To: Design
Subject: Kick-off, three-pole AC contactor for motor cabinets

Panel builders want a small AC contactor that starts and stops motors of up to 4 kW from a distance. It sits on an upright panel inside a control cabinet that guards it against touch. We plan on 300,000 a year.

What it must do:
- Switch three poles of 380 V, 50 Hz, 10 A. The coil runs on the same 380 V.
- Carry two normally open and two normally closed auxiliary contacts for 5 A. The closed ones must stand at least 1 mm open before the others make.
- Close with a hot coil at 85% voltage, hold without chatter, and open by itself when the supply fails.
- Stay energised without limit in air of 40 °C.
- Meet IEC 60947-1 for a 6 kV impulse. The circuits sit behind 20 A fuses, with 1 kA prospective current.

What it must fit:
- No more than 80 mm wide, 80 mm high and 105 mm deep.
- Four M4 panel screws on 56 x 58 mm.
- Screw terminals, each for one or two wires of 1 to 2.5 mm², worked from the front with an ordinary straight screwdriver.

Service:
- Worn contacts are changed with the contactor still on its panel.
- With the power off, a fitter can push the moving system through its travel from the front, against no more than 30 N.

We mould plastics, stamp metal and wind coils. We have no unscrewing moulds, and the line has no time to adjust contacts or gaps by hand.

---

**What the brief turns into**

Between bare live parts, a 6 kV impulse asks for 5.5 mm of clearance, and 380 V for 6.3 mm of creepage. Seven contact sets (three poles, two NO, two NC) and a magnet must share 80 x 80 x 105 mm. Pull-in at 85% voltage is the hard load case, because the magnet is weakest when its gap is widest. The closing blow is the hard mechanical case.

**Fitting seven contact sets into 80 mm**

| Choice | Taken | Alternative | Why it loses |
|---|---|---|---|
| Magnet | behind the contacts, in line | beside them, with a lever | 56 mm of iron plus 65.5 mm of bays is 121.5 mm wide |
| Breaking a pole | bridge with two gaps of 3.6 mm | hinged arm with one gap | the same 7.2 mm in one gap, plus 1.9 of wipe, needs a 9.1 mm stroke instead of 5.5 |
| Auxiliaries | one NO and one NC share a bay | seven bays | 7 x 13.1 = 91.7 mm |
| Armature | E-shaped, meeting the core inside the coil | flat plate in front of the coil | its gap lies outside the winding, where more flux leaks past |
| Core | sprung, on rubber | fixed rigidly | if the seat gives only 0.05 mm, 25 mJ peaks near 1,000 N |

The pitch is an 8.2 mm carrier post, 0.25 mm of play a side and 4.4 mm for the lips that hold the fixed contacts: 13.1 mm. Squeezed to the 11.4 mm that seven bays would get, those lips would stand only 0.25 mm proud of the barriers.

The coil terminals set the height. Their screws sit 32.7 mm from the middle, so that their heads clear the NO clamps in front by 0.35 mm. At 29.2 mm the contactor could be 68.5 mm high, but half of each head would be hidden. A frame on the cover backs each terminal's tower out past the screw and takes the driver's thrust; it can give 0.3 mm before it meets the panel.

**Contacts that take up their own wear**

One carrier moves everything. Each bridge sits in a window of a carrier post, with its own spring.

- The NC bridges are picked up after 1.9 mm of travel and the NO bridges land after 3.6 mm. The NC contacts then stand 1.7 mm open.
- The armature travels 5.5 mm. Play at its pin takes 0.15 mm, which leaves 1.75 mm of wipe to absorb wear.
- A main spring has a rate of 0.46 N/mm and is compressed 4.7 mm at the touch: 2.2 N. Closed, it gives 3.0 N.
- A main bridge is 4.3 x 1.2 mm at its waist: 10 A / 5.2 mm² = 1.9 A/mm². An auxiliary bridge has 1.8 mm²: 2.8 A/mm² at 5 A.

A carrier web parts the NO and NC springs in a shared bay. The way round it is 2.6 + 1.5 + 2.6 = 6.7 mm.

**A magnet that must outrun the springs**

The centre leg is 14 x 16 mm. With 5,800 turns, peak flux is 380 / (4.44 x 50 x 5,800) = 0.295 mWb, or 1.32 T over the gross section. Wire of 0.106 mm, 0.132 over its enamel, fills 83% of the 7.5 x 16.2 mm winding room.

Closed, the springs push back with 2 x 5.8 (return) + 3 x 3.0 (main) + 2 x 1.5 (NO) = 24 N. The estimated pull, hot and at 85% voltage:

| Point of the stroke | Pull | Springs |
|---|---|---|
| at rest | 5.0 N | 3.3 N |
| NC bridges lift | 9.4 N | 8.4 N |
| contacts touch | 20.6 N | 18.5 N |

An AC pull would fall away twice a cycle, so each outer pole carries a copper shading ring that delays part of its flux. The core's centre leg is ground 0.15 mm short; without that gap, remanence could hold the armature in.

**Letting the core give way**

The core rests on two rubber buffers behind its outer legs. Two springs hold it there with 2 x 17 = 34 N, more than the 24 N that tugs on the closed magnet. As the armature arrives, the core can leap 1.2 mm to meet it. The rubber then takes an estimated 25 mJ with about 160 N, close to the cover's screws.

The springs bear on a steel bracket round the centre leg. Its 2 mm slit is essential: a closed ring there would be a shorted turn.

**Pieces, materials and processes**

At 300,000 a year, moulds and progressive dies are the natural tools.

| Piece | Material | Process | What it asks of the shape |
|---|---|---|---|
| Housing, cover | PA6-GF30 V0 | injection moulding | 0.5° draft in the housing; bays open upward and downward for two slides |
| Carrier | bakelite | thermoset injection | parted at mid-height, with a rear slide between the cheeks; pin holes cored |
| Bobbin | PBT-GF30 V0 | injection moulding | split round the winding room |
| Winding, wrap | enamelled copper, tape | winding, varnish dip | recess for the start lead |
| Core, armature | M400-50A | stamped 0.5 mm sheet, poles ground | stock on the pole faces |
| Fixed and coil contacts | brass C260, tinned | stamping | tapped collars, barbed edges |
| NC contacts | brass C260 | stamping | 1 mm bend radius |
| Bridges, shading rings | copper ETP | stamping | embossed spring seats on the bridges |
| Core bracket | steel DC01, zinc | stamping | embossed spring seats |
| Buffers | NBR | die cutting | plain outlines |
| Cushion, pad | pressboard | die cutting | plain outlines |
| Springs | spring steel | coiling | never pressed solid |

Terminal threads sit in metal collars and the cover's screws cut their own, so no mould has to unscrew.

**Bought parts**

- 28 bimetal contact rivets: AgSnO2 on the main poles to resist welding, AgNi10 on the auxiliaries
- 16 M3.5 x 7 screws with captive clamp washers
- 4 tapping screws 2.9 x 13
- 12 rivets of 2 mm
- 1 grooved pin 2.5 x 22
- AWG28 PTFE wire for the two coil leads

**Order of assembly**

1. Rivet the tips and the stacks, and stake the rings. Wind and tape the coil, fit and solder its terminals, varnish it, drive its two terminal screws, and push four springs onto its pegs.
2. Pin the armature and its pad to the carrier.
3. Into the housing from the rear: carrier, coil, bracket, cushion, core. Stick the buffers into the cover and screw it on.
4. Pass each bridge into its bay on edge, twist it flat in its window and add its spring.
5. Press in the fixed contacts and drive the other 14 terminal screws.
6. Test pull-in, drop-out and insulation.

Nothing is adjusted: ground poles, moulded seats and the thickness of strips and tips set the gaps.

**Check against the brief**

| Target | Verdict |
|---|---|
| 80 x 80 x 105 mm | met: 70 x 75.5 x 91 |
| M4 on 56 x 58 | met: four 5 mm holes at that pitch |
| Three poles, 10 A, 4 kW | 1.9 A/mm² in the bridges and 10 A / 5.5 mm² = 1.8 A/mm² in the brass beside the wire stops; heating and switching life to be tested |
| 2 NO + 2 NC, 5 A | met on layout and section; heating to be tested |
| NC 1 mm open before NO make | 1.7 mm at nominal sizes; the tolerances of seats, strips, tips and carrier must be summed against the 0.7 mm to spare |
| Close at 85%, hot | to be tested; the margin is only 1 N as the NC bridges lift, so friction and spring tolerance must be worked out first |
| No chatter | to be tested; estimated lowest pull 40 N, or 29 N at 85%, against 24 N |
| Opens by itself | to be tested; 24 N of spring and the 0.15 mm gap |
| Continuous duty at 40 °C | to be tested; winding estimated at 99 °C |
| 6 kV impulse | to be tested; see below |
| 1 kA behind 20 A fuses | to be tested |
| Wires of 1 to 2.5 mm² | to be tested with the clamps, one wire and two |
| Straight screwdriver from the front | met for the first wiring of all 16 terminals, in the order coil, NO, NC; retightening stays open |
| Contacts changed on the panel | met on layout; the grip of a second contact in a scored groove is to be tested |
| Travel test under 30 N | to be tested: 24 N of spring leaves 6 N for friction; the posts sink 5.5 mm into openings 9.4 mm high, so full travel takes a screwdriver's tip, not a finger |
| No unscrewing moulds, no adjusting | moulds met: no moulded threads; no adjusting hangs on the tolerance sum |

Weak spots:

- The winding stands 3.7 mm from the outer legs and about 3.2 mm from its own terminals, less than the 5.5 mm that bare parts need. Varnish and tape turned up against both flanges must make up the difference. That isn't shown yet: their thickness and the way round their edges must be worked out before release, and if they fall short the coil needs a closed insulating sleeve.
- Half of each panel screw's head lies behind a main terminal, so the driver goes in a few degrees off square. NO wires cross in front of the coil screws, and NC wires in front of both the NO and the coil screws. The contactor is therefore fixed first, then wired in the order coil, NO, NC; to tighten a coil screw later, the fitter must bend the NO and NC wires aside. We must ask the panel builders whether that will do; if not, the terminals have to be staggered.
- Terminals are open to touch and rely on the cabinet.
- Changing a bridge needs free space above the contactor: 31 mm to draw a main bridge straight out, which the mounting instructions must reserve.

design.py (build123d, millimetres) builds the pieces and their assembly, and ends with product, the parts list, where each made piece names the folder of its shop programs. Its other words: bodies: what moves as one, the first standing still; joins: how the copies of a body hold; joints: a tree, each at 0 in the pose drawn; stops: copies that meet at the end of a range; followers: pushed along until they touch; springs: their two ends; order: each copy with the way it comes from, and how far; show: about six seconds of the product at work; stands: false if it is held, hung or bolted down; mounted: what a wall, door or bench holds; part_of: the larger machine; in_place: wound, tied or threaded where it sits; yearly: how many are made in a year; spec: the ratings, loads, sizes and flows of such a product; turn: leaves its place by turning; tools: tool points with their payload; harnesses: wires and cables with their ends, holds and runs, cut to length.

FILE: design.py
"""Three-pole 10 A air-break AC contactor with two NO and two NC auxiliary contacts.

Pieces are drawn on the mounting panel: x across, y up, z out of the panel. PANEL stands them upright.
"""
import math

from build123d import *


# Housing
WIDTH, HEIGHT, BODY_H, FRONT, DEPTH = 70, 75.5, 47.5, 86, 91
DRAFT = 0.5
SLOPE = math.tan(math.radians(DRAFT))
PLAY = 0.25  # a side, between mouldings that slide
GUIDE_PLAY = 0.15  # a side, where the carrier and the armature bear their weight
EASE = 0.3  # round collars and rivet tails
FIX_X, FIX_Y, FIX_D = 56, 58, 5  # panel fixing for M4 screws
FOOT_X, FOOT_T = 20.5, 9
FOOT_SLOT, FOOT_SLOT_PITCH = (1.6, 7), 9.6  # coring in the feet
PITCH, BARRIER_T, BARRIER_Z, NOSE_R, HEEL_R = 13.1, 2.2, 56, 15.5, 3
MAIN, AUX = (-2 * PITCH, 0, 2 * PITCH), (-PITCH, PITCH)  # middles of the bays
LEDGE_Y, LEDGE_Z = 28.3, 51.5
DECK_Z, SEAT_Z, SEAT_Y, TROUGH_Z = 58, 62.3, 28.2, 58.7  # deck between magnet and contacts
LIP_Y, LIP_Z = 19.5, 65.5  # lips over the fixed contacts
FACE_Z, FACE_Y, WINDOW_Y, RIM = 83.1, 16.4, 4.7, 1.4
POCKET_Y, POCKET_W, POCKET_FLOOR = 3.7, 9.3, 6
BLOCK_Y, BLOCK_Z = 15.8, 77.9  # block that an NC contact grips
SEAM_X, SEAM_STEP = 33, 0.2  # the slides' seams along the body
SIGHT, SIGHT_Z = 12, 30  # window over the coil
PLATE_X, PLATE_W, PLATE_RISE = 12.5, 38, 0.8  # frame of the rating plate
ROOM_W, ROOM_H = 64.6, 42.6  # magnet room
COVER_W, COVER_H, COVER_Z, FLOOR_Z = 66.4, 44, 0.3, 3.3  # the cover stands clear of the panel
COVER_SCREWS, COVER_SCREW_L, PILOT_D = (54, 32), 13, 2.4
COLUMN_D, COLUMN_RIB, BOSS, BOSS_Z, SINK = 6, 1.6, 10, 16, 13.5  # the cover's bosses pilot it in the room's corners
GUIDE_X, GUIDE_Z, STOP_X, STOP_Y, RIB = 29.5, 35, 7.4, 19, 2.4  # ribs that guide the carrier and stop the bobbin

# Terminals: M3.5 screw clamps after IEC 60947-1
SCREW_D, SCREW_PITCH, SCREW_L, HEAD_D, HEAD_H, NECK_D, NECK_L = 3.5, 0.6, 7, 6.5, 2.7, 2.8, 1.5
WASHER_W, WASHER_H, WASHER_T, WASHER_RISE, WASHER_R, WASHER_HOLE = 7.8, 9.6, 1, 0.7, 1, 3.1
STRIP_T, STRIP_W, PAD_W, BEND_R, COLLAR_H, COLLAR_SLOT = 1.2, 10.6, 8, 1, 1.1, 5.2
STRIP_Y, STRIP_END, TERMINAL_Y, LOCK_D = 9.3, 28.8, 24.3, 3.8
NC_Y, NC_W, NC_PAD_W, NC_PAD = 11.7, 6, 9, (7, 15)
BARB_L, GROOVE_PLAY = 0.9, 0.1
STRIP_BARBS, NC_BARBS = ((11.4, 0.25), (18.6, 0.3)), ((9.2, 0.25), (14.3, 0.3))  # place and height; the second bites deeper
TAB_W, TAB_L = 6, 3.5  # stops the wire and keeps the washer square
TAB_Y = TERMINAL_Y - WASHER_H / 2 - 0.2 - STRIP_T / 2
ARCH_R = (WASHER_W**2 / 4 + WASHER_RISE**2) / (2 * WASHER_RISE)
LOCK_DEPTH = SCREW_L - WASHER_T - STRIP_T + 0.5

# Contacts
GAP, WIPE = 3.6, 1.9  # in use, play at the armature pin leaves 1.75 of wipe
STROKE = GAP + WIPE
TIP_Y, SHANK_D, TIP_HOLE, TAIL_D, CROWN = 12.5, 2, 2.1, 3, 0.2
MAIN_TIP, AUX_TIP = (4.5, 1.2, 0.6), (3.5, 0.6, 0.25)  # across, high, tail
BRIDGE_R, MAIN_PIP, AUX_PIP = 1.5, (1.4, 0.6), (1, 0.5)
MAIN_L, MAIN_W, MAIN_WAIST, MAIN_WINDOW, MAIN_T = 31, 6.5, 4.3, 4.6, STRIP_T
AUX_L, AUX_W, AUX_WAIST, AUX_WINDOW, AUX_T = 29.5, 4.7, 3, 3.3, 0.6
CRANK, CRANK_Y, CRANK_R = 1.7, 5.6, 1.2  # at 45 degrees; it makes room for a spring behind each auxiliary bridge
FIXED_Z = SEAT_Z + STRIP_T
NC_BACK = BLOCK_Z - STRIP_T
MAIN_Z = FIXED_Z + 2 * MAIN_TIP[1] + GAP  # tip sides of the bridges' waists
NO_Z = FIXED_Z + 2 * AUX_TIP[1] + GAP - CRANK
NC_Z = NC_BACK - 2 * AUX_TIP[1] + CRANK

# Carrier
POST_W, POST_H, POST_END, POST_CHAMFER = 8.2, 6.5, 5, 0.4
AUX_POST_H, WEB_T = 8, 1.5  # the web parts NO from NC, with 6.7 of creepage
AUX_END = NC_Z + WIPE + POST_END  # stays in its guide through the stroke
WEB_Z = (NO_Z + NC_Z + WIPE - WEB_T) / 2
BAR_Z, BAR_W, SHOE_Z, SHOE_T, WING_Y, WING_Z = 54.5, 63, 42, 3, 18.7, 55.5
CHEEK_W, PIN_D, PIN_HOLE, PIN_L, RETURN_Y = 10, 2.5, 2.8, 22, 15

# Magnet
IRON_W, STACK, LEG, OUTER_LEG, YOKE, CORE_Z, POLE_Z, REMANENCE_GAP = 56, 16, 14, 8, 7.5, 4.8, 31, 0.15
RIVET_D, RIVET_X, RIVET_Z, RIVET_POLE = 2, 7.5, 3.5, 5
RING_T, RING_Z, SHADED, SLOT_W, SLOT_FLARE, STAKED_T = 1.5, 29, 4.4, 1.7, 0.25, 1.1
PAPER_T, BRACKET_W, BRACKET_H, BRACKET_T, BRACKET_R, BRACKET_PIP, BUFFER_Y, LEAP = 0.5, 35, 35.5, 1.2, 2, (3, 1), 14, 1.2
BRACKET_SLIT, CUSHION_W = 2, 25
RUBBER_W, RUBBER_T, RUBBER_X, NEST_WALL, NEST_H = 6, 2, 23.5, 1.5, 1.6
ARMATURE_Z = BAR_Z - PAPER_T
CORE_H, ARMATURE_H = POLE_Z - CORE_Z, ARMATURE_Z - POLE_Z - STROKE
PIN_Z = ARMATURE_Z - RIVET_Z
BRACKET_Z = CORE_Z + YOKE + PAPER_T

# Coil
BORE, TUBE, COIL, WRAP_T, CUFF = 0.8, 1.8, 9.3, 0.3, 1  # the first three stand off the centre leg
BORE_Z = POLE_Z - 1  # behind this the bore fits the core; before it, it clears the armature
COIL_Z, COIL_L, FLANGE_W, FLANGE_DRAFT = 22.3, 16.2, 37, 0.2
FLANGE_YS, FLANGE_TS = (20.9, STOP_Y), (2.2, 1.7)  # rear and front
BOBBIN_BACK, BOBBIN_FRONT = COIL_Z - FLANGE_TS[0], COIL_Z + COIL_L + FLANGE_TS[1]
PEG_D, PEG_GRIP, PEG_H = 6, 1, 2.5  # the pegs are 0.2 tight in the springs' end coils
START_X, START_Y, LEAD_WAY = -9.7, 5, 1.2  # recess for the winding's inner end
FINISH_X, FINISH_Y = LEG / 2 + COIL / math.sqrt(2), -STACK / 2 - COIL / math.sqrt(2)  # its outer end leaves at a corner
TOWER_X, TOWER_W, TOWER_Z, TOWER_TOP, TOWER_WALL = -13.4, 13, 8.5, 37.5, 1.5
TOWER_FRONT = COIL_Z - FLANGE_DRAFT
COIL_SEAT, COIL_SCREW_Y, COIL_PAD, COIL_PAD_W = 15.8, 32.7, (23.5, 37), 10.1  # the screws' heads clear the NO clamps in front
COIL_BARBS = ((25.8, 0.3),)
TOWER_STEPS = ((8.9, COIL_SEAT + 0.5), (6.3, 13), (4, 10))  # width, floor
TAG_Y, TAG_W, TAG_ROOT, TAG_Z, TAG_R = 19.5, 2.4, 20.3, 26, 2  # solder tag

# Springs: wire, outside, active coils, free length, fitted length
AUX_SPRING = (0.25, 2.8, 7, 7.6)  # 0.9 N as the tips touch, 1.5 N closed
SPRINGS = {
    "Main spring": (0.4, 4.1, 11, 15, FRONT - POST_END - MAIN_Z - MAIN_T),  # 2.2 N as the tips touch, 3 N closed
    "Auxiliary spring": (*AUX_SPRING, WEB_Z - NO_Z - AUX_T),
    "NC spring": (*AUX_SPRING, NC_Z - AUX_T - WEB_Z - WEB_T),
    "Return spring": (0.6, 7, 10, 21.7, WING_Z - BOBBIN_FRONT),  # 3.2 N open, 5.9 N closed
    "Buffer spring": (0.8, 7.4, 2.5, 9, BOBBIN_BACK - BRACKET_Z - BRACKET_T),  # 17 N
}

PANEL = Pos(0, 0, HEIGHT / 2) * Rot(90, 0, 0)
ENDS = (Rot(0, 0, 0), Rot(0, 0, 180))  # line side above, load side below
FLIP = Rot(0, 180, 0)
UP = (Align.CENTER, Align.CENTER, Align.MIN)
DOWN = (Align.CENTER, Align.CENTER, Align.MAX)
CUT = Mode.SUBTRACT


def pairs(bays, y=0, z=0):
    """An upper and a lower place in each bay."""
    return [Pos(x, 0, z) * end * Pos(0, y) for x in bays for end in ENDS]


def opposed(x, y=0, z=0):
    """A place and its twin half a turn round the magnet's axis."""
    return [end * Pos(x, y, z) for end in ENDS]


def slab(width, y0, y1, z0, z1, mode=Mode.ADD):
    """A box centred across x, between limits in y and z."""
    with Locations((0, (y0 + y1) / 2, z0)):
        Box(width, y1 - y0, z1 - z0, align=UP, mode=mode)


def symmetric(half):
    """Corners (u, v, radius) of an outline, from those of its right half."""
    return half + [(-u, v, r) for u, v, r in reversed(half)]


def rounded(width, height, radius):
    return symmetric([(width / 2, -height / 2, radius), (width / 2, height / 2, radius)])


def round_leg(offset):
    """An outline that stands off the magnet's centre leg."""
    return rounded(LEG + 2 * offset, STACK + 2 * offset, offset)


def barbed(width, start, end, barbs):
    """The right edge of a strip that is pressed into a groove, start first."""
    teeth = [(width / 2 + out, y - back, 0) for y, high in barbs for out, back in ((0, BARB_L), (high, 0), (0, 0))]
    return [(width / 2, start, 0.6), *teeth, (width / 2, end, 0.6)]


def bridge_side(length, width, waist, post):
    """The right edge of a bridge, whose waist lies between the cheeks of a carrier post."""
    half = [(waist / 2, post / 2 + PLAY, 0.2), (width / 2, post / 2 + PLAY, 0.2), (width / 2, length / 2, BRIDGE_R)]
    return [(u, -v, r) for u, v, r in reversed(half)] + half


def rivet_places(height):
    """Beside the centre leg, in the corners and under the outer poles of a stack."""
    leg = (IRON_W - OUTER_LEG) / 2
    return [(side * x, z) for side in (-1, 1) for x, z in ((RIVET_X, RIVET_Z), (leg, RIVET_Z), (leg, height - RIVET_POLE))]


def outline(corners):
    with BuildSketch() as face:
        Polygon(*[c[:2] for c in corners], align=None)
        for u, v, radius in corners:
            if radius:
                fillet(face.vertices().sort_by_distance((u, v, 0))[0], radius)
    return face.sketch


def pip(size, thickness):
    """An embossed spring seat."""
    top, high = size
    for z, mode in ((thickness, Mode.ADD), (0, CUT)):
        with Locations((0, 0, z)):
            Cone(top / 2 + high, top / 2, high, align=UP, mode=mode)


def collar():
    """An extruded collar behind a strip, tapped M3.5: nearly four turns of thread."""
    Cylinder((SCREW_D + STRIP_T) / 2, COLLAR_H, align=DOWN)
    Cylinder(SCREW_D / 2, 2 * STRIP_T, mode=CUT)


# Outlines
RING = rounded(SHADED + SLOT_W + RING_T, STACK + 0.6 + 2 * RING_T, 1)
RING_EYE = rounded(SHADED + SLOT_W - RING_T, STACK + 0.6, 0.3)
RING_SLOT = symmetric([(SLOT_W / 2 + SLOT_FLARE, 0, 0), (SLOT_W / 2, POLE_Z - RING_Z, 0), (SLOT_W / 2, YOKE, 0)])
LEG_EYE = rounded(LEG + 0.4, STACK + 0.4, 0.5)
BRACKET = rounded(BRACKET_W, BRACKET_H, BRACKET_R)
CUSHION = rounded(CUSHION_W, STACK + 7, 1)
PAD = rounded(IRON_W, STACK, 0.5)  # backs the whole crossbar, between cheeks and shoes
RUBBER = rounded(RUBBER_W, STACK, 0.5)
WASHER = rounded(WASHER_W, WASHER_H, WASHER_R)
MAIN_BRIDGE = symmetric(bridge_side(MAIN_L, MAIN_W, MAIN_WAIST, POST_H))
AUX_BRIDGE_SIDE = bridge_side(AUX_L, AUX_W, AUX_WAIST, AUX_POST_H)
FIXED_CONTACT = symmetric([*barbed(STRIP_W, STRIP_Y, LIP_Y, STRIP_BARBS), (PAD_W / 2, LIP_Y, 0.6), (PAD_W / 2, STRIP_END, 1)])
NC_PAD_SIDE = barbed(NC_PAD_W, *NC_PAD, NC_BARBS)
COIL_PAD_SIDE = barbed(COIL_PAD_W, *COIL_PAD, COIL_BARBS)
PLAN = symmetric([(WIDTH / 2, 0, 0), (WIDTH / 2 - DEPTH * SLOPE, DEPTH, 0)])
LOCKS = pairs(MAIN + AUX, TERMINAL_Y, SEAT_Z) + pairs(AUX, NC_Y, FACE_Z)  # where terminal screws enter the housing


def magnet_room():
    """The hollow that opens to the rear of the housing"""
    with BuildPart() as room:
        with BuildSketch():
            RectangleRounded(ROOM_W, ROOM_H, 1.5)
        extrude(amount=DECK_Z, taper=DRAFT)
        with BuildSketch(Plane.XY.offset(BOSS_Z)):  # columns for the cover screws, tied to the side walls
            with GridLocations(COVER_SCREWS[0] + COLUMN_D, COVER_SCREWS[1], 2, 2):
                Rectangle(COLUMN_D, COLUMN_RIB)
        extrude(amount=DECK_Z - BOSS_Z, taper=-DRAFT, mode=CUT)
        with Locations((0, 0, BOSS_Z)), GridLocations(*COVER_SCREWS, 2, 2):
            Cone(COLUMN_D / 2, COLUMN_D / 2 + 0.4, DECK_Z - BOSS_Z, align=UP, mode=CUT)
            Cylinder(PILOT_D / 2, SINK + COVER_SCREW_L + 1 - BOSS_Z, align=UP)
            Cone(PILOT_D / 2 + 0.4, PILOT_D / 2, 1, align=UP)
        with BuildSketch(Plane.XY.offset(DECK_Z)):  # carrier guides
            with GridLocations(2 * GUIDE_X + 4, POST_H + 2 * GUIDE_PLAY + RIB, 2, 2):
                Rectangle(4, RIB)
        extrude(amount=GUIDE_Z - DECK_Z, taper=DRAFT, mode=CUT)
        with BuildSketch(Plane.XY.offset(DECK_Z)):  # stops for the bobbin's rear flange, beside the return springs
            with GridLocations(2 * STOP_X, ROOM_H, 2, 2):
                Rectangle(RIB, ROOM_H - 2 * STOP_Y)
        extrude(amount=TOWER_FRONT - DECK_Z, taper=DRAFT, mode=CUT)
        Box(COVER_W + 2 * PLAY, COVER_H + 2 * PLAY, FLOOR_Z + PLAY, align=UP)  # the cover seats on its bosses only
        ways = ((MAIN, LIP_Z, POST_H + 2 * PLAY), (AUX, AUX_END + EASE, AUX_POST_H + 2 * GUIDE_PLAY))
        for bays, end, high in ways:  # for the carrier's posts
            with BuildSketch(Plane.XY.offset(end)):
                with Locations(*[(x, 0) for x in bays]):
                    Rectangle(POST_W + 2 * PLAY, high)
            extrude(amount=DECK_Z - end, taper=-DRAFT)
        with BuildSketch():  # coring in the feet
            with GridLocations(FIX_X, FIX_Y, 2, 2), GridLocations(FOOT_SLOT_PITCH, 0, 2, 1):
                RectangleRounded(*FOOT_SLOT, 0.5)
        extrude(amount=FOOT_T - RIB, taper=DRAFT)
    return room.part


def make_housing():
    top, body, bay = HEIGHT / 2, BODY_H / 2, (PITCH - BARRIER_T) / 2
    with BuildPart() as housing:
        # side walls and barriers
        with BuildSketch(Plane.XZ):
            add(outline(PLAN))
        plan = extrude(amount=HEIGHT, both=True)
        with BuildSketch(Plane.YZ):
            add(outline([(0, BARRIER_Z, 0), (top, BARRIER_Z, HEEL_R), (top, FRONT, NOSE_R), (0, FRONT, 0)]))
        extrude(amount=WIDTH, both=True, mode=Mode.INTERSECT)
        with BuildSketch():
            with GridLocations(PITCH, 0, 5, 1):
                add(outline(symmetric([(bay, 0, 0), (bay + HEIGHT * SLOPE, HEIGHT, 0)])))
        extrude(amount=FRONT, mode=CUT)
        fillet([e for e in housing.edges() if e.length > HEEL_R + 1 and e.center().Y > 1], 0.4)
        mirror(about=Plane.XZ)
        # body, ledge and the seat of the fixed contacts
        with BuildSketch(Plane.YZ):
            add(outline(symmetric([(body, 0, 0), (body, LEDGE_Z, 0), (LEDGE_Y, LEDGE_Z + 0.1, 1.5), (LEDGE_Y, BARRIER_Z, 0),
                                   (body, BARRIER_Z, 0), (body, TROUGH_Z, 0), (SEAT_Y, TROUGH_Z + 0.1, 0.8), (SEAT_Y, SEAT_Z, 0)])))
        extrude(amount=WIDTH / 2, both=True)
        # gussets and lips on each barrier
        with BuildSketch(*[Plane.YZ.offset((k - 2.5) * PITCH) for k in range(6)]):
            add(outline(symmetric([(LEDGE_Y, BARRIER_Z, 0), (LEDGE_Y, BARRIER_Z + 0.6, 0), (body, BARRIER_Z + 2, 0)])))
            add(outline(symmetric([(LIP_Y, SEAT_Z, 0), (LIP_Y, LIP_Z, 0)])))
        extrude(amount=(PITCH - POST_W) / 2 - PLAY, both=True)
        # feet
        with BuildPart() as feet:
            with BuildSketch():
                with GridLocations(WIDTH / 2 + FOOT_X, 0, 2, 1):
                    RectangleRounded(WIDTH / 2 - FOOT_X, HEIGHT, 1.5)
            extrude(amount=FOOT_T, taper=DRAFT)
            fillet(feet.edges().group_by(Axis.Z)[-1], 0.7)
        add(plan, mode=Mode.INTERSECT)
        # seams and rounded edges along the body
        with Locations((0, 0, FOOT_T)), GridLocations(WIDTH, BODY_H, 2, 2):
            Box(WIDTH - 2 * SEAM_X, 2 * SEAM_STEP, LEDGE_Z - FOOT_T, align=UP, mode=CUT)
        fillet([e for e in housing.edges() if abs(e.center().X) > SEAM_X + 1 and FOOT_T + 1 < e.center().Z < LEDGE_Z - 1], 0.5)
        # front panels with sunk fields, above and below the three windows
        with Locations(*pairs(MAIN)):
            slab(PITCH, WINDOW_Y, FACE_Y, FACE_Z, FRONT)
            slab(2 * bay + 0.3, WINDOW_Y + RIM, FACE_Y - RIM, FRONT - 0.8, FRONT, CUT)
        # blocks and raised pockets of the NC terminals
        with Locations(*pairs(AUX)):
            slab(PITCH, 0, BLOCK_Y, BLOCK_Z, FACE_Z)
            slab(PITCH, 0, FACE_Y, FACE_Z, FRONT)
        with BuildSketch(Plane.XY.offset(FRONT)):
            with Locations(*pairs(AUX)):
                side = PITCH - bay - FACE_Y * SLOPE
                add(outline(symmetric([(side, POCKET_Y, 1.5), (side, FACE_Y, 0)])))
        extrude(amount=DEPTH - FRONT, taper=DRAFT)
        with BuildSketch(Plane.XY.offset(DEPTH)):
            with Locations(*pairs(AUX, FACE_Y)):
                Rectangle(POCKET_W, 2 * (FACE_Y - POCKET_FLOOR))
        extrude(amount=FACE_Z - DEPTH, taper=DRAFT, mode=CUT)
        with Locations(*pairs(AUX)):
            slab(POCKET_W, 0, POCKET_Y, FRONT - 0.4, FRONT, CUT)
        # rating plate's frame and the window over the coil
        with BuildSketch(Plane.XZ.offset(-body)):
            with Locations((PLATE_X, (FOOT_T + COIL_Z) / 2)):
                Rectangle(PLATE_W, COIL_Z - FOOT_T)
                Rectangle(PLATE_W - 2 * RIM, COIL_Z - FOOT_T - 2 * RIM, mode=CUT)
        extrude(amount=-PLATE_RISE)
        with BuildSketch(Plane.XZ.offset(-body)):
            with Locations((0, SIGHT_Z)):
                RectangleRounded(SIGHT, SIGHT, 1.5)
        extrude(amount=4, taper=1, mode=CUT)
        add(magnet_room(), mode=CUT)
        with Locations(*opposed(TOWER_X)):  # notches for the coil's terminal towers
            slab(TOWER_W + 2 * PLAY, TAG_Y, top, 0, TOWER_FRONT + PLAY, CUT)
        # each fixed contact is pressed home from outside; barbs hold it, and its screw's tip stands in a hole
        with Locations(*pairs(MAIN + AUX)):
            slab(STRIP_W + 2 * GROOVE_PLAY, STRIP_Y, LIP_Y, SEAT_Z, FIXED_Z, CUT)
        with Locations(*pairs(MAIN + AUX, 0, SEAT_Z), *pairs(AUX, 0, FACE_Z)):
            slab(COLLAR_SLOT, STRIP_Y - EASE, LEDGE_Y, -COLLAR_H - EASE, 0, CUT)
        with Locations(*pairs(AUX, 0, BLOCK_Z)):  # clears the rivet tails, and lets an NC bridge pass on edge
            slab(AUX_W, 0, LEDGE_Y, 0, COLLAR_H + EASE, CUT)
        with Locations(*LOCKS):
            Cylinder(LOCK_D / 2, LOCK_DEPTH, align=DOWN, mode=CUT)
        with GridLocations(FIX_X, FIX_Y, 2, 2):
            Cone(FIX_D / 2 + 0.1, FIX_D / 2, FOOT_T, align=UP, mode=CUT)
    return housing.part


def make_cover():
    """Closes the rear, carries the core's rubber buffers and holds the bobbin against its stops"""
    with BuildPart() as cover:
        with BuildSketch(Plane.XY.offset(COVER_Z)):
            RectangleRounded(COVER_W, COVER_H, 1)
        extrude(amount=FLOOR_Z - COVER_Z, taper=1)
        with BuildSketch(Plane.XY.offset(FLOOR_Z)):  # nest, with a lead-in
            RectangleRounded(IRON_W + 2 * (EASE + NEST_WALL), STACK + 2 * (EASE + NEST_WALL), NEST_WALL)
        extrude(amount=CORE_Z + NEST_H - FLOOR_Z, taper=1)
        with BuildSketch(Plane.XY.offset(FLOOR_Z)):
            Rectangle(IRON_W + EASE, STACK + EASE)
        extrude(amount=CORE_Z + NEST_H - FLOOR_Z, taper=-15, mode=CUT)
        with Locations(*opposed(RUBBER_X, 0, CORE_Z)):
            Box(RUBBER_W + 0.2, STACK + 0.2, RUBBER_T, align=DOWN, mode=CUT)
        reach = TOWER_TOP - ROOM_H / 2
        for wall, taper, mode in ((0, 1, Mode.ADD), (RIB, -1, CUT)):  # frames back the towers and take the screwdriver's thrust
            with BuildSketch(Plane.XY.offset(COVER_Z)):
                with Locations(*opposed(TOWER_X, TOWER_TOP - reach / 2)):
                    Rectangle(TOWER_W - 2 * wall, reach - 2 * wall)
            extrude(amount=TOWER_Z - COVER_Z, taper=taper, mode=mode)
        with Locations((0, 0, COVER_Z)), GridLocations(*COVER_SCREWS, 2, 2):
            Cone(BOSS / 2 + 0.1, BOSS / 2 - 0.2, BOSS_Z - COVER_Z, align=UP)
            Cone(3.35, 3.1, SINK - COVER_Z, align=UP, mode=CUT)
            Cylinder(3.4 / 2, BOSS_Z, align=UP, mode=CUT)
    return cover.part


def make_carrier():
    """A crossbar with five posts, parted at mid-height; the three long posts show at the front."""
    foot = (Align.CENTER, Align.MIN)
    with BuildPart() as carrier:
        for bays, end, high in ((AUX, AUX_END, AUX_POST_H), (MAIN, FRONT, POST_H)):
            with BuildSketch(Plane.XZ):
                with Locations(*[(x, WING_Z) for x in bays]):
                    Rectangle(POST_W, end - WING_Z, align=foot)
            extrude(amount=high / 2, both=True, taper=1)
            chamfer(carrier.edges().filter_by(Axis.X).group_by(Axis.Z)[-2], POST_CHAMFER)
        with BuildSketch(Plane.XZ):  # crossbar and guide shoes
            with Locations((0, SHOE_Z)):
                Rectangle(BAR_W, DECK_Z - SHOE_Z, align=foot)
                Rectangle(BAR_W - 2 * SHOE_T, BAR_Z - SHOE_Z, align=foot, mode=CUT)
        extrude(amount=POST_H / 2, both=True, taper=1)
        # each bridge has a window and a spring peg of its own
        windows = ((MAIN, MAIN_WINDOW, MAIN_Z, FRONT - POST_END), (AUX, AUX_WINDOW, NO_Z, WEB_Z), (AUX, AUX_WINDOW, WEB_Z + WEB_T, NC_Z + WIPE))
        with BuildSketch(Plane.XZ):
            for bays, width, floor, end in windows:
                with Locations(*[(x, floor) for x in bays]):
                    Rectangle(width, end - floor, align=foot)
        extrude(amount=POST_H, both=True, taper=-DRAFT, mode=CUT)
        with Locations(*[(x, 0, FRONT - POST_END + 0.1) for x in MAIN]):
            Cone(1.1, 1.6, 1.3, align=DOWN)
        with Locations(*[Pos(x, 0, WEB_Z + WEB_T / 2) * side for x in AUX for side in (Pos(), FLIP)]):
            Cone(0.85, 1.35, WEB_T / 2 + AUX_PIP[1], align=DOWN)
        # cheeks for the armature and wings for the return springs
        for width, back, reach in ((CHEEK_W, ARMATURE_Z - YOKE, PIN_L / 2), (POST_W, WING_Z - RETURN_Y * SLOPE, WING_Y)):
            with BuildSketch(Plane.XZ):
                with Locations((0, back)):
                    Rectangle(width, DECK_Z - back, align=foot)
            extrude(amount=reach, both=True, taper=DRAFT)
        slab(CHEEK_W, -STACK / 2 - GUIDE_PLAY, STACK / 2 + GUIDE_PLAY, SHOE_Z, BAR_Z, CUT)
        with Locations(*opposed(0, RETURN_Y, WING_Z + 0.1)):  # pointed, to find the springs
            Cone(1.2, PEG_D / 2 - 0.3, 3.5, align=DOWN)
        with Locations((0, 0, PIN_Z)):  # the pin's grooves pass freely, and its play lets the poles seat flat
            Cylinder(PIN_HOLE / 2, PIN_L, rotation=(90, 0, 0), mode=CUT)
    return carrier.part


def make_stack(height, stock, centre_short=0, slotted=False):
    """A riveted E of laminations with its back on z = 0"""
    inner, pole = IRON_W / 2 - OUTER_LEG, height + stock
    with BuildPart() as stack:
        with BuildSketch(Plane.XZ):
            add(outline(symmetric([(IRON_W / 2, 0, 1.5), (IRON_W / 2, pole, 0), (inner, pole, 0), (inner, YOKE, 0.5),
                                   (LEG / 2, YOKE, 0), (LEG / 2, pole - centre_short, 0)])))
            with Locations(*rivet_places(height)):
                Circle((RIVET_D + 0.1) / 2, mode=CUT)
            if slotted:  # dovetails for the shading rings
                with Locations((0, RING_Z - CORE_Z)), GridLocations(IRON_W - 2 * SHADED - SLOT_W, 0, 2, 1):
                    add(outline(RING_SLOT), mode=CUT)
            else:  # for the grooved pin
                with Locations((0, RIVET_Z)):
                    Circle(PIN_D / 2, mode=CUT)
        extrude(amount=STACK / 2, both=True)
    return stack.part


def make_core(stock=0):
    return make_stack(CORE_H, stock, REMANENCE_GAP, slotted=True)


def make_armature(stock=0):
    return make_stack(ARMATURE_H, stock)


def make_flat(corners, thickness, eye=None):
    with BuildPart() as flat:
        with BuildSketch():
            add(outline(corners))
            if eye:
                add(outline(eye), mode=CUT)
        extrude(amount=thickness)
    return flat.part


def make_shading_ring(staked=True):
    """Its inner bar is staked down until it fills the dovetail in the pole"""
    with BuildPart() as ring:
        add(make_flat(RING, RING_T, RING_EYE))
        if staked:
            bar = Pos(-(SHADED + SLOT_W) / 2, 0)
            extrude(Plane.XZ * bar * outline(RING_SLOT), amount=STACK / 2, both=True)
            with Locations(bar):
                slab(2 * SLOT_W, -STACK / 2, STACK / 2, STAKED_T, YOKE, CUT)
    return ring.part


def make_cushion():
    return make_flat(CUSHION, PAPER_T, LEG_EYE)


def make_pad():
    return make_flat(PAD, PAPER_T)


def make_rubber():
    """Takes the closing blow behind the core; 50 Shore A"""
    return make_flat(RUBBER, RUBBER_T)


def make_bracket():
    """Slit through one side, so that it is no shorted turn round the centre leg"""
    with BuildPart() as bracket:
        add(make_flat(BRACKET, BRACKET_T, LEG_EYE))
        with Locations((BRACKET_W / 2, 0)):
            Box(BRACKET_W, BRACKET_SLIT, BRACKET_T, align=UP, mode=CUT)
        with Locations(*opposed(0, BUFFER_Y)):
            pip(BRACKET_PIP, BRACKET_T)
    return bracket.part


def make_main_bridge():
    with BuildPart() as bridge:
        add(make_flat(MAIN_BRIDGE, MAIN_T))
        with Locations(*opposed(0, TIP_Y)):
            Hole(TIP_HOLE / 2)
        pip(MAIN_PIP, MAIN_T)
    return bridge.part


def make_auxiliary_bridge():
    """Its middle is cranked toward the side of the tips"""
    knee, big = CRANK_Y - AUX_T * math.tan(math.radians(22.5)), CRANK_R + AUX_T
    with BuildPart() as bridge:
        with BuildSketch(Plane.YZ):
            add(outline(symmetric([(CRANK_Y, 0, big), (CRANK_Y + CRANK, CRANK, CRANK_R), (AUX_L, CRANK, 0),
                                   (AUX_L, CRANK + AUX_T, 0), (knee + CRANK, CRANK + AUX_T, big), (knee, AUX_T, CRANK_R)])))
        extrude(amount=AUX_W, both=True)
        add(make_flat(symmetric(AUX_BRIDGE_SIDE), CRANK + AUX_T), mode=Mode.INTERSECT)
        with Locations(*opposed(0, TIP_Y)):
            Hole(TIP_HOLE / 2)
        pip(AUX_PIP, AUX_T)
    return bridge.part


def make_fixed_contact():
    """One strip serves the main poles and the NO auxiliaries."""
    with BuildPart() as contact:
        add(make_flat(FIXED_CONTACT, STRIP_T))
        with Locations((0, TIP_Y)):
            Hole(TIP_HOLE / 2)
        with Locations((0, TERMINAL_Y)):
            collar()
        slab(TAB_W, TAB_Y - TAB_L, TAB_Y, 0, STRIP_T, CUT)  # lanced wire stop
        slab(TAB_W, TAB_Y - STRIP_T / 2, TAB_Y + STRIP_T / 2, STRIP_T / 2, STRIP_T / 2 + TAB_L)
    return contact.part


def make_nc_contact():
    """A U with the barbed terminal in front and the tip behind."""
    back, inner = NC_BACK - FACE_Z, BLOCK_Y + BEND_R
    outer, big = inner + STRIP_T, BEND_R + STRIP_T
    with BuildPart() as contact:
        with BuildSketch(Plane.YZ):
            add(outline([(STRIP_Y, back, 0), (outer, back, big), (outer, STRIP_T, big), (NC_Y, STRIP_T, 0), (NC_Y, 0, 0),
                         (inner, 0, BEND_R), (inner, back + STRIP_T, BEND_R), (STRIP_Y, back + STRIP_T, 0)]))
        extrude(amount=NC_W / 2, both=True)
        add(make_flat(symmetric(NC_PAD_SIDE), STRIP_T))
        with Locations((0, TIP_Y, back)):
            Cylinder(TIP_HOLE / 2, STRIP_T, align=UP, mode=CUT)
        with Locations((0, NC_Y)):
            collar()
    return contact.part


def make_coil_terminal():
    """An L whose barbed pad is pressed into a tower; its solder tag lies under the housing's wall, which bars a pull."""
    tag, shoulder, foot = TAG_Z - COIL_SEAT, TAG_ROOT - COIL_SEAT, TAG_Y + STRIP_T
    with BuildPart() as terminal:
        with BuildSketch(Plane.YZ):
            add(outline([(TAG_Y, 0, TAG_R + STRIP_T), (COIL_SCREW_Y, 0, 0), (COIL_SCREW_Y, STRIP_T, 0), (foot, STRIP_T, TAG_R),
                         (foot, shoulder, 0), (TAG_Y, shoulder, 0)]))
        extrude(amount=PAD_W / 2, both=True)
        slab(TAG_W, TAG_Y, foot, shoulder, tag)
        add(make_flat(symmetric(COIL_PAD_SIDE), STRIP_T))
        with Locations((0, COIL_SCREW_Y)):
            collar()
    return terminal.part


def make_tip(size, grip):
    """A crowned bimetal contact rivet, with its copper tail upset."""
    across, high, tail = size
    with BuildPart() as tip:
        with BuildSketch(Plane.XZ):
            with BuildLine():
                Polyline((0, high), (0, -grip), (SHANK_D / 2, -grip), (SHANK_D / 2, 0), (across / 2, 0), (across / 2, high - CROWN))
                TangentArc((0, high), (across / 2, high - CROWN), tangent=(1, 0))
            make_face()
        revolve()
        with Locations((0, 0, -grip)):
            Cylinder(TAIL_D / 2, tail, align=DOWN)
    return tip.part


def make_bobbin():
    tail = BRACKET_Z + BRACKET_T + LEAP  # the tube's end stops the core's leap
    with BuildPart() as bobbin:
        with BuildSketch(Plane.XY.offset(tail)):
            add(outline(round_leg(TUBE)))
        extrude(amount=BOBBIN_FRONT - tail)
        with BuildSketch(Plane.YZ):  # flanges thin toward their ends
            for place, end, thick in zip((Pos(0, BOBBIN_BACK), Pos(0, BOBBIN_FRONT) * ENDS[1]), FLANGE_YS, FLANGE_TS):
                with Locations(place):
                    Polygon((-end, 0), (end, 0), (end, thick - FLANGE_DRAFT), (0, thick), (-end, thick - FLANGE_DRAFT), align=None)
        extrude(amount=FLANGE_W / 2, both=True)
        # stepped bore, with a lead-in at each mouth
        for gap, z, length, taper in ((PLAY, BORE_Z, -BORE_Z, DRAFT), (BORE, BORE_Z, BORE_Z, DRAFT), (PLAY, tail + 1, -1, 30), (BORE, BOBBIN_FRONT - 1, 1, 30)):
            with BuildSketch(Plane.XY.offset(z)):
                add(outline(round_leg(gap)))
            extrude(amount=length, taper=-taper, mode=CUT)
        with Locations(*opposed(0, RETURN_Y, BOBBIN_FRONT), *[p * FLIP for p in opposed(0, BUFFER_Y, BOBBIN_BACK)]):
            Cylinder(PEG_D / 2, PEG_GRIP, align=UP)
            with Locations((0, 0, PEG_GRIP)):
                Cone(PEG_D / 2, PEG_D / 2 - 0.5, PEG_H - PEG_GRIP, align=UP)
            Cylinder(PEG_D / 4, PEG_H, align=UP, mode=CUT)
        with BuildSketch(Plane.XY.offset(TOWER_FRONT)):  # terminal towers
            with Locations(*opposed(TOWER_X)):
                add(outline(symmetric([(TOWER_W / 2, TAG_Y - TOWER_WALL, 0), (TOWER_W / 2, TOWER_TOP, 0)])))
        extrude(amount=TOWER_Z - TOWER_FRONT, taper=DRAFT)
        with BuildSketch(*[Plane(p * Rot(90, 0, 0)) for p in opposed(TOWER_X, TAG_Y)]):  # stepped pocket for washer, collar and screw
            for width, floor in TOWER_STEPS:
                with Locations((0, floor)):
                    Rectangle(width, COIL_Z - floor, align=(Align.CENTER, Align.MIN))
        extrude(amount=TAG_Y - TOWER_TOP, taper=-DRAFT, mode=CUT)
        with Locations(*opposed(TOWER_X)):  # groove that grips the terminal
            slab(COIL_PAD_W + 2 * GROOVE_PLAY, TAG_Y, TOWER_TOP, COIL_SEAT, COIL_SEAT + STRIP_T, CUT)
        with BuildSketch(Plane.XY.offset(COIL_Z - LEAD_WAY)):  # the start lead lies here under tape, clear of the layers
            right = START_X + LEAD_WAY / 2
            Polygon((right - LEAD_WAY, 0), (right, 0), (right, TAG_Y), (TOWER_X, TAG_Y), align=None)
        extrude(amount=LEAD_WAY, mode=CUT)
    return bobbin.part


def make_winding():
    return make_flat(round_leg(COIL), COIL_L, round_leg(TUBE))


def make_wrap():
    """Layers of fringed tape, whose edges stand up against both flanges."""
    with BuildPart() as wrap:
        add(make_flat(round_leg(COIL + CUFF), COIL_L, round_leg(COIL)))
        with BuildSketch(Plane.XY.offset(WRAP_T)):
            add(outline(round_leg(COIL + 2 * CUFF)))
            add(outline(round_leg(COIL + WRAP_T)), mode=CUT)
        extrude(amount=COIL_L - 2 * WRAP_T, mode=CUT)
        with Locations((FINISH_X, FINISH_Y, COIL_L)):  # it parts round the finish lead
            Box(3, 3, 4, mode=CUT)
    return wrap.part


def make_washer():
    """Arched, so that it keeps a wire on each side of the screw; captive on the screw's neck."""
    with BuildPart() as washer:
        with BuildSketch(Plane.XZ):
            with Locations((0, WASHER_RISE - ARCH_R)):
                Circle(ARCH_R + WASHER_T)
                Circle(ARCH_R, mode=CUT)
        extrude(amount=WASHER_H, both=True)
        with BuildSketch():
            add(outline(WASHER))
            Circle(WASHER_HOLE / 2, mode=CUT)
        extrude(amount=ARCH_R, mode=Mode.INTERSECT)
    return washer.part


def make_screw(d, length, head, high):
    """A pan head with a cross recess."""
    with BuildPart() as screw:
        Cylinder(head / 2, high, align=UP)
        fillet(screw.edges().sort_by(Axis.Z)[-1], 0.55 * high)
        Cylinder(d / 2, length, align=DOWN)
        chamfer(screw.edges().sort_by(Axis.Z)[0], 0.4)
        with BuildSketch(Plane.XZ, Plane.YZ):
            add(outline(symmetric([(0.6, 0.6, 0), (0.32 * head, high, 0)])))
        extrude(amount=0.45, both=True, mode=CUT)
        with Locations((0, 0, high)):
            Cone(0.5, 1.2, high - 0.7, align=DOWN, mode=CUT)
    return screw.part


def make_terminal_screw():
    """The thread is rolled after the washer is on, so the clamp opens with the screw."""
    with BuildPart() as screw:
        add(make_screw(SCREW_D, SCREW_L, HEAD_D, HEAD_H))
        with Locations((0, 0, HEAD_H)):
            Box(HEAD_D, 0.9, 2, mode=CUT)
        Cylinder(HEAD_D / 2, NECK_L, align=DOWN, mode=CUT)
        Cylinder(NECK_D / 2, NECK_L, align=DOWN)
    return screw.part


def make_rivet():
    with BuildPart() as rivet:
        Cylinder(RIVET_D / 2, STACK, align=DOWN)
        with Locations(Pos(), Pos(0, 0, -STACK) * FLIP):
            Sphere(0.94 * RIVET_D, arc_size1=21, align=UP)
    return rivet.part


def make_pin():
    """Grooved pin ISO 8742; the three grooves that swell its middle to 2.65 are left off"""
    with BuildPart() as pin:
        Cylinder(PIN_D / 2, PIN_L, align=DOWN)
        chamfer(pin.edges().filter_by(GeomType.CIRCLE), 0.3)
    return pin.part


def make_spring(name):
    wire, outside, _, _, fitted = SPRINGS[name]
    with BuildPart() as spring:
        with BuildSketch():
            Circle(outside / 2)
            Circle(outside / 2 - wire, mode=CUT)
        extrude(amount=fitted)
    return spring.part


if __name__ == "__main__":
    def placed(piece, places):
        return [PANEL * place * piece for place in places]

    def tips_on(bridges, z=0):
        return [bridge * place * FLIP for bridge in bridges for place in opposed(0, TIP_Y, z)]

    main_bridges = [Pos(x, 0, MAIN_Z) for x in MAIN]
    aux_bridges = [Pos(x, 0, NO_Z) for x in AUX] + [Pos(x, 0, NC_Z) * FLIP for x in AUX]
    aux_seats = pairs(AUX, TIP_Y, FIXED_Z) + [p * FLIP for p in pairs(AUX, TIP_Y, NC_BACK)]
    clamps = [p * Pos(0, 0, STRIP_T) for p in LOCKS + opposed(TOWER_X, COIL_SCREW_Y, COIL_SEAT)]
    heads = [p * Pos(0, 0, WASHER_RISE + WASHER_T) * Rot(0, 0, 60) for p in clamps]
    core_place, armature_place = Pos(0, 0, CORE_Z), Pos(0, 0, ARMATURE_Z) * FLIP
    rivets = [stack * Pos(x, STACK / 2, z) * Rot(-90, 0, 0)
              for stack, height in ((core_place, CORE_H), (armature_place, ARMATURE_H)) for x, z in rivet_places(height)]
    assembly = Compound(children=[
        PANEL * make_housing(),  # Housing-1
        PANEL * make_cover(),  # Cover-1
        *placed(make_screw(2.9, COVER_SCREW_L, 5.5, 2.4), [p * Pos(0, 0, SINK) * FLIP for p in GridLocations(*COVER_SCREWS, 2, 2)]),  # Cover screw
        *placed(make_rubber(), opposed(RUBBER_X, 0, CORE_Z - RUBBER_T)),  # Rubber buffer
        PANEL * core_place * make_core(),  # Fixed core-1
        *placed(make_shading_ring(), opposed((IRON_W - SHADED) / 2, 0, RING_Z)),  # Shading ring
        PANEL * Pos(0, 0, CORE_Z + YOKE) * make_cushion(),  # Core cushion-1
        PANEL * Pos(0, 0, BRACKET_Z) * make_bracket(),  # Core bracket-1
        *placed(make_spring("Buffer spring"), opposed(0, BUFFER_Y, BRACKET_Z + BRACKET_T)),  # Buffer spring
        PANEL * make_bobbin(),  # Bobbin-1
        PANEL * Pos(0, 0, COIL_Z) * make_winding(),  # Coil winding-1
        PANEL * Pos(0, 0, COIL_Z) * make_wrap(),  # Tape wrap-1
        *placed(make_coil_terminal(), opposed(TOWER_X, 0, COIL_SEAT)),  # Coil terminal
        *placed(make_spring("Return spring"), opposed(0, RETURN_Y, BOBBIN_FRONT)),  # Return spring
        PANEL * make_carrier(),  # Carrier-1
        PANEL * armature_place * make_armature(),  # Armature-1
        PANEL * Pos(0, 0, ARMATURE_Z) * make_pad(),  # Armature pad-1
        PANEL * Pos(0, -PIN_L / 2, PIN_Z) * Rot(90, 0, 0) * make_pin(),  # Armature pin-1
        *placed(make_rivet(), rivets),  # Stack rivet
        *placed(make_fixed_contact(), pairs(MAIN + AUX, 0, SEAT_Z)),  # Fixed contact
        *placed(make_nc_contact(), pairs(AUX, 0, FACE_Z)),  # NC contact
        *placed(make_main_bridge(), main_bridges),  # Main bridge
        *placed(make_auxiliary_bridge(), aux_bridges),  # Auxiliary bridge
        *placed(make_tip(MAIN_TIP, STRIP_T), pairs(MAIN, TIP_Y, FIXED_Z) + tips_on(main_bridges)),  # Main tip
        *placed(make_tip(AUX_TIP, STRIP_T), aux_seats),  # Auxiliary fixed tip
        *placed(make_tip(AUX_TIP, AUX_T), tips_on(aux_bridges, CRANK)),  # Auxiliary moving tip
        *placed(make_spring("Main spring"), [Pos(x, 0, MAIN_Z + MAIN_T) for x in MAIN]),  # Main spring
        *placed(make_spring("Auxiliary spring"), [Pos(x, 0, NO_Z + AUX_T) for x in AUX]),  # Auxiliary spring
        *placed(make_spring("NC spring"), [Pos(x, 0, WEB_Z + WEB_T) for x in AUX]),  # NC spring
        *placed(make_washer(), clamps),  # Clamp washer
        *placed(make_terminal_screw(), heads),  # Terminal screw
    ])


def at(x, y, z):
    """A point on the panel, in the product's frame."""
    return [x, -z, y + HEIGHT / 2]


def copies(name, last, first=1):
    return [f"{name}-{k}" for k in range(first, last + 1)]


def put(names, way, travel):
    return {"put": names, "from": way, "travel": travel}


REAR, FORE, ABOVE, BELOW = [0, 1, 0], [0, -1, 0], [0, 0, 1], [0, 0, -1]
STRIPS = copies("Fixed contact", 10) + copies("NC contact", 4)
FIXED_TIPS = copies("Main tip", 6) + copies("Auxiliary fixed tip", 8)
MOVING_TIPS = copies("Main tip", 12, 7) + copies("Auxiliary moving tip", 8)
BRIDGES = copies("Main bridge", 3) + copies("Auxiliary bridge", 4)
POLES = ["pole 1", "pole 2", "pole 3", "NO 1", "NO 2", "NC 1", "NC 2"]
TIPS = {**{s: [t] for s, t in zip(STRIPS, FIXED_TIPS)}, **{b: MOVING_TIPS[2 * k:2 * k + 2] for k, b in enumerate(BRIDGES)}}
# a bridge goes down its bay on edge, moves to one cheek and is twisted flat: the line that it turns about, the angle and the move
TWISTS = ([(at(x + MAIN_WINDOW / 2, 0, MAIN_Z + MAIN_T), 70, [-0.5, -0.4, 0]) for x in MAIN]
          + [(at(x + AUX_WAIST / 2, 0, NO_Z + 1), 90, [-1.7, 0, 0]) for x in AUX]
          + [(at(x, 0, NC_Z - AUX_T), 90, [0.7, 0, 0]) for x in AUX])
CLAMP = "terminal screw M3.5 x 7, cross recess and slot, with captive hardened clamp washer"
BLACK, YELLOW_ZINC = "#2b2a30 plastic", "#d6d2a0 zinc steel"


def made(folder, material, finish, **more):
    return {"folder": folder, "material": material, "finish": finish, **more}


def contact_rivet(size, shank, face, grams):
    return {"bought": f"bimetal contact rivet {size[0]} x {size[1]}, shank {SHANK_D} x {shank}, {face} on copper",
            "material": "copper", "finish": "silver", "grams": grams, "set": True}


def clamps_in(last, first=1):
    return [put([f"Terminal screw-{k}", f"Clamp washer-{k}"], FORE, 40) for k in range(first, last + 1)]


def coil_lead(k, start, leaves, length, tag, arrives):
    """From an end of the winding to a coil terminal's tag"""
    return {"name": f"Coil lead A{k}", "after": f"Coil terminal-{k}",
            "ends": {"coil": {"on": "Coil winding-1", "by": "lead", "at": at(*start), "out": leaves},
                     "tag": {"on": f"Coil terminal-{k}", "by": "solder", "at": at(*tag), "out": arrives}},
            "runs": [["coil", length, "tag"]], "wires": [[f"A{k}", "coil.1", "tag.1", "AWG28 white PTFE 600 V", 0.03]]}


product = {
    "name": "AC contactor, three poles, 10 A",
    "yearly": 300000,
    "pieces": {
        "Housing": made("housing", "PA6-GF30 V0", BLACK),
        "Cover": made("cover", "PA6-GF30 V0", BLACK),
        "Carrier": made("carrier", "bakelite", BLACK),
        "Bobbin": made("bobbin", "PBT-GF30 V0", BLACK),
        "Coil winding": made("winding", "copper winding", "copper"),
        "Tape wrap": made("wrap", "insulation winding", "#c8872d plastic"),
        "Coil terminal": made("coil_terminal", "brass C260", "tin"),
        "Fixed core": made("core", "electrical steel M400-50A", "steel"),
        "Armature": made("armature", "electrical steel M400-50A", "steel"),
        "Shading ring": made("shading_ring", "copper ETP", "copper", set=True),
        "Core bracket": made("bracket", "steel DC01", "zinc steel"),
        "Core cushion": made("cushion", "pressboard", "#8a6a3c card"),
        "Rubber buffer": made("rubber_buffer", "rubber NBR", "black rubber"),
        "Armature pad": made("pad", "pressboard", "#8a6a3c card"),
        "Fixed contact": made("fixed_contact", "brass C260", "tin"),
        "NC contact": made("nc_contact", "brass C260", "brass"),
        "Main bridge": made("main_bridge", "copper ETP", "copper"),
        "Auxiliary bridge": made("auxiliary_bridge", "copper ETP", "copper"),
        **{name: made(name.lower().replace(" ", "_"), "spring steel", "steel") for name in SPRINGS},
        "Main tip": contact_rivet(MAIN_TIP, 2.5, "AgSnO2", 0.24),
        "Auxiliary fixed tip": contact_rivet(AUX_TIP, 1.8, "AgNi10", 0.1),
        "Auxiliary moving tip": contact_rivet(AUX_TIP, 1.2, "AgNi10", 0.08),
        "Clamp washer": {"bought": CLAMP, "material": "hardened steel", "finish": YELLOW_ZINC, "grams": 0.5},
        "Terminal screw": {"bought": CLAMP, "material": "steel", "finish": YELLOW_ZINC, "grams": 0.9,
                           "threads": [{"male": True, "d": SCREW_D, "pitch": SCREW_PITCH, "from": [0, 0, -NECK_L], "to": [0, 0, -SCREW_L]}]},
        "Cover screw": {"bought": "TAPPING 2.9x13"},
        "Stack rivet": {"bought": "RIVET 2x16"},  # named by its grip; 20 long before it is set
        "Armature pin": {"bought": "centre-grooved pin ISO 8742 2.5 x 22", "material": "steel", "finish": "zinc steel", "grams": 0.85},
    },
    "bodies": {"frame": ["Housing-1"],
               "core": ["Fixed core-1", "Core cushion-1", "Core bracket-1", *copies("Shading ring", 2), *copies("Stack rivet", 6)],
               "carrier": ["Carrier-1", "Armature-1", "Armature pad-1", "Armature pin-1", *copies("Stack rivet", 12, 7)],
               **{pole: [bridge, *TIPS[bridge]] for pole, bridge in zip(POLES, BRIDGES)}},
    "joins": [*[[tip, strip, "stake"] for strip, tips in TIPS.items() for tip in tips],
              *[[ring, "Fixed core-1", "stake"] for ring in copies("Shading ring", 2)],
              *[[terminal, "Bobbin-1", "press"] for terminal in copies("Coil terminal", 2)],  # barbed
              *[[strip, "Housing-1", "press"] for strip in STRIPS],  # barbed
              ["Armature pin-1", "Armature-1", "press"],  # grooved
              *[[rubber, "Cover-1", "glue"] for rubber in copies("Rubber buffer", 2)],  # self-adhesive
              ["Coil winding-1", "Bobbin-1", "linked"], ["Tape wrap-1", "Coil winding-1", "glue"]],  # wound on; self-adhesive
    "joints": [{"name": "stroke", "type": "slide", "on": "frame", "moves": "carrier", "at": at(0, 0, DECK_Z), "axis": REAR, "range": [0, STROKE]},
               {"name": "leap", "type": "slide", "on": "frame", "moves": "core", "at": at(0, 0, COIL_Z), "axis": FORE, "range": [0, LEAP]},
               # a bridge's range is its wipe in use; for service it lifts further and twists out
               *[{"name": f"{pole} wipe", "type": "slide", "on": "carrier", "moves": pole, "at": at(x, 0, z), "axis": FORE, "range": [0, WIPE]}
                 for pole, x, z in zip(POLES, MAIN + 2 * AUX, 3 * [MAIN_Z] + 2 * [NO_Z] + 2 * [NC_Z])]],
    "stops": [{"joint": "stroke", "at": 0, "between": ["Carrier-1", "Housing-1"]},
              {"joint": "stroke", "at": STROKE, "between": ["Armature-1", "Fixed core-1"]},  # outer poles only: the centre legs stay apart
              {"joint": "leap", "at": 0, "between": ["Fixed core-1", "Rubber buffer-1"]},
              {"joint": "leap", "at": LEAP, "between": ["Core bracket-1", "Bobbin-1"]}],
    "followers": [{"joint": f"{pole} wipe", "between": [moving, fixed], "toward": 1 if "NC" in pole else -1}
                  for pole, moving, fixed in zip(POLES, MOVING_TIPS[::2], FIXED_TIPS[::2])],
    "springs": [*[{"copy": f"{name} spring-{k}", "from": ["frame", at(0, side * y, fixed)], "to": [body, at(0, side * y, moving)]}
                  for name, y, fixed, body, moving in (("Return", RETURN_Y, BOBBIN_FRONT, "carrier", WING_Z),
                                                       ("Buffer", BUFFER_Y, BOBBIN_BACK, "core", BRACKET_Z + BRACKET_T))
                  for k, side in ((1, 1), (2, -1))],
                *[{"copy": f"Main spring-{k}", "from": [f"pole {k}", at(x, 0, MAIN_Z + MAIN_T)], "to": ["carrier", at(x, 0, FRONT - POST_END)]}
                  for k, x in enumerate(MAIN, 1)],
                *[{"copy": f"{name} spring-{k}", "from": [f"{pole} {k}", at(x, 0, bridge)], "to": ["carrier", at(x, 0, web)]}
                  for name, pole, bridge, web in (("Auxiliary", "NO", NO_Z + AUX_T, WEB_Z), ("NC", "NC", NC_Z - AUX_T, WEB_Z + WEB_T))
                  for k, x in enumerate(AUX, 1)]],
    "harnesses": [coil_lead(1, (START_X, START_Y, COIL_Z - LEAD_WAY / 2), [-0.2, 0, 1], 14,
                            (TOWER_X + TAG_W / 3, TAG_Y, COIL_Z - LEAD_WAY / 2), [0.2, 0, -1]),
                  coil_lead(2, (FINISH_X, FINISH_Y, COIL_Z + COIL_L - 1), [1, 0, -1], 18,
                            (TAG_W / 2 - TOWER_X, -TAG_Y - STRIP_T / 2, TAG_Z - 1), [1, 0, 0])],
    "order": [
        *[{"group": f"tipped {strip}", "steps": [{"put": [strip]}, put(tips, FORE if strip in STRIPS[:10] + BRIDGES[5:] else REAR, 6)]}
          for strip, tips in TIPS.items()],
        {"group": "core", "steps": [{"put": ["Fixed core-1"]}, put(copies("Stack rivet", 6), ABOVE, 20), put(copies("Shading ring", 2), FORE, 6)]},
        {"group": "armature", "steps": [{"put": ["Armature-1"]}, put(copies("Stack rivet", 12, 7), ABOVE, 20)]},
        {"group": "carrier", "steps": [{"put": ["Carrier-1"]}, put(["Armature pad-1"], REAR, 20), put(["@armature"], REAR, 20),
                                       put(["Armature pin-1"], ABOVE, 30)]},
        {"group": "coil", "steps": [{"put": ["Bobbin-1"]}, {"put": ["Coil winding-1"], "in_place": "wound"}, {"put": ["Tape wrap-1"], "in_place": "wound"},
                                    put(["Coil terminal-1"], ABOVE, 20), put(["Coil terminal-2"], BELOW, 20),
                                    *clamps_in(16, 15), put(copies("Return spring", 2), FORE, 20), put(copies("Buffer spring", 2), REAR, 20)]},
        {"put": ["Housing-1"]},
        *[put([name], REAR, DEPTH) for name in ("@carrier", "@coil", "Core bracket-1", "Core cushion-1", "@core")],
        {"group": "cover", "steps": [{"put": ["Cover-1"]}, put(copies("Rubber buffer", 2), FORE, 20)]},
        put(["@cover"], REAR, 30), put(copies("Cover screw", 4), REAR, 40),
        *[{"put": [f"@tipped {bridge}"], "turn": {"at": line, "axis": ABOVE, "angle": angle}, "path": [move, [0, 0, 55]]}
          for bridge, (line, angle, move) in zip(BRIDGES, TWISTS)],
        put(copies("Main spring", 3) + copies("Auxiliary spring", 2) + copies("NC spring", 2), ABOVE, 40),
        *[put([f"@tipped {strip}"], way, 30) for strip, way in zip(STRIPS, 7 * [ABOVE, BELOW])],
        *clamps_in(14),
    ],
    "show": 3 * [{"move": {"stroke": stroke, "leap": leap}, "seconds": seconds}
                 for stroke, leap, seconds in ((STROKE - 1, 1, 0.4), (STROKE, 0, 0.15), (STROKE, 0, 0.6), (0, 0, 0.4), (0, 0, 0.45))],
    "stands": False,
    "mounted": ["Housing-1"],
    "part_of": "motor control cabinet",
    # the terminals are open to touch; the cabinet holds the guard, the earth and the 20 A fuses that the 1 kA rating needs
    "spec": {"size": [WIDTH, DEPTH, HEIGHT], "grams": 500, "volts": 380, "amps": 10, "hz": 50, "ka": 1, "bil_kv": 6, "watts_lost": 4.6, "cooling": "AN", "ip": 0,
             "mates": [["Housing-1", f"holes {FIX_X}x{FIX_Y}"], *[[f"{strip}-1", "screw clamp 2.5 mm2"] for strip in ("Fixed contact", "NC contact", "Coil terminal")]],
             "swap": {"pull": FORE, "grip": "Housing-1", "release": "panel screws", "live": False, "tools": True},
             "work": [{"drive": "stroke", "by": "motor", "out": "pole 2 wipe", "travel": WIPE, "newtons": 3, "rated": 36}]},
}
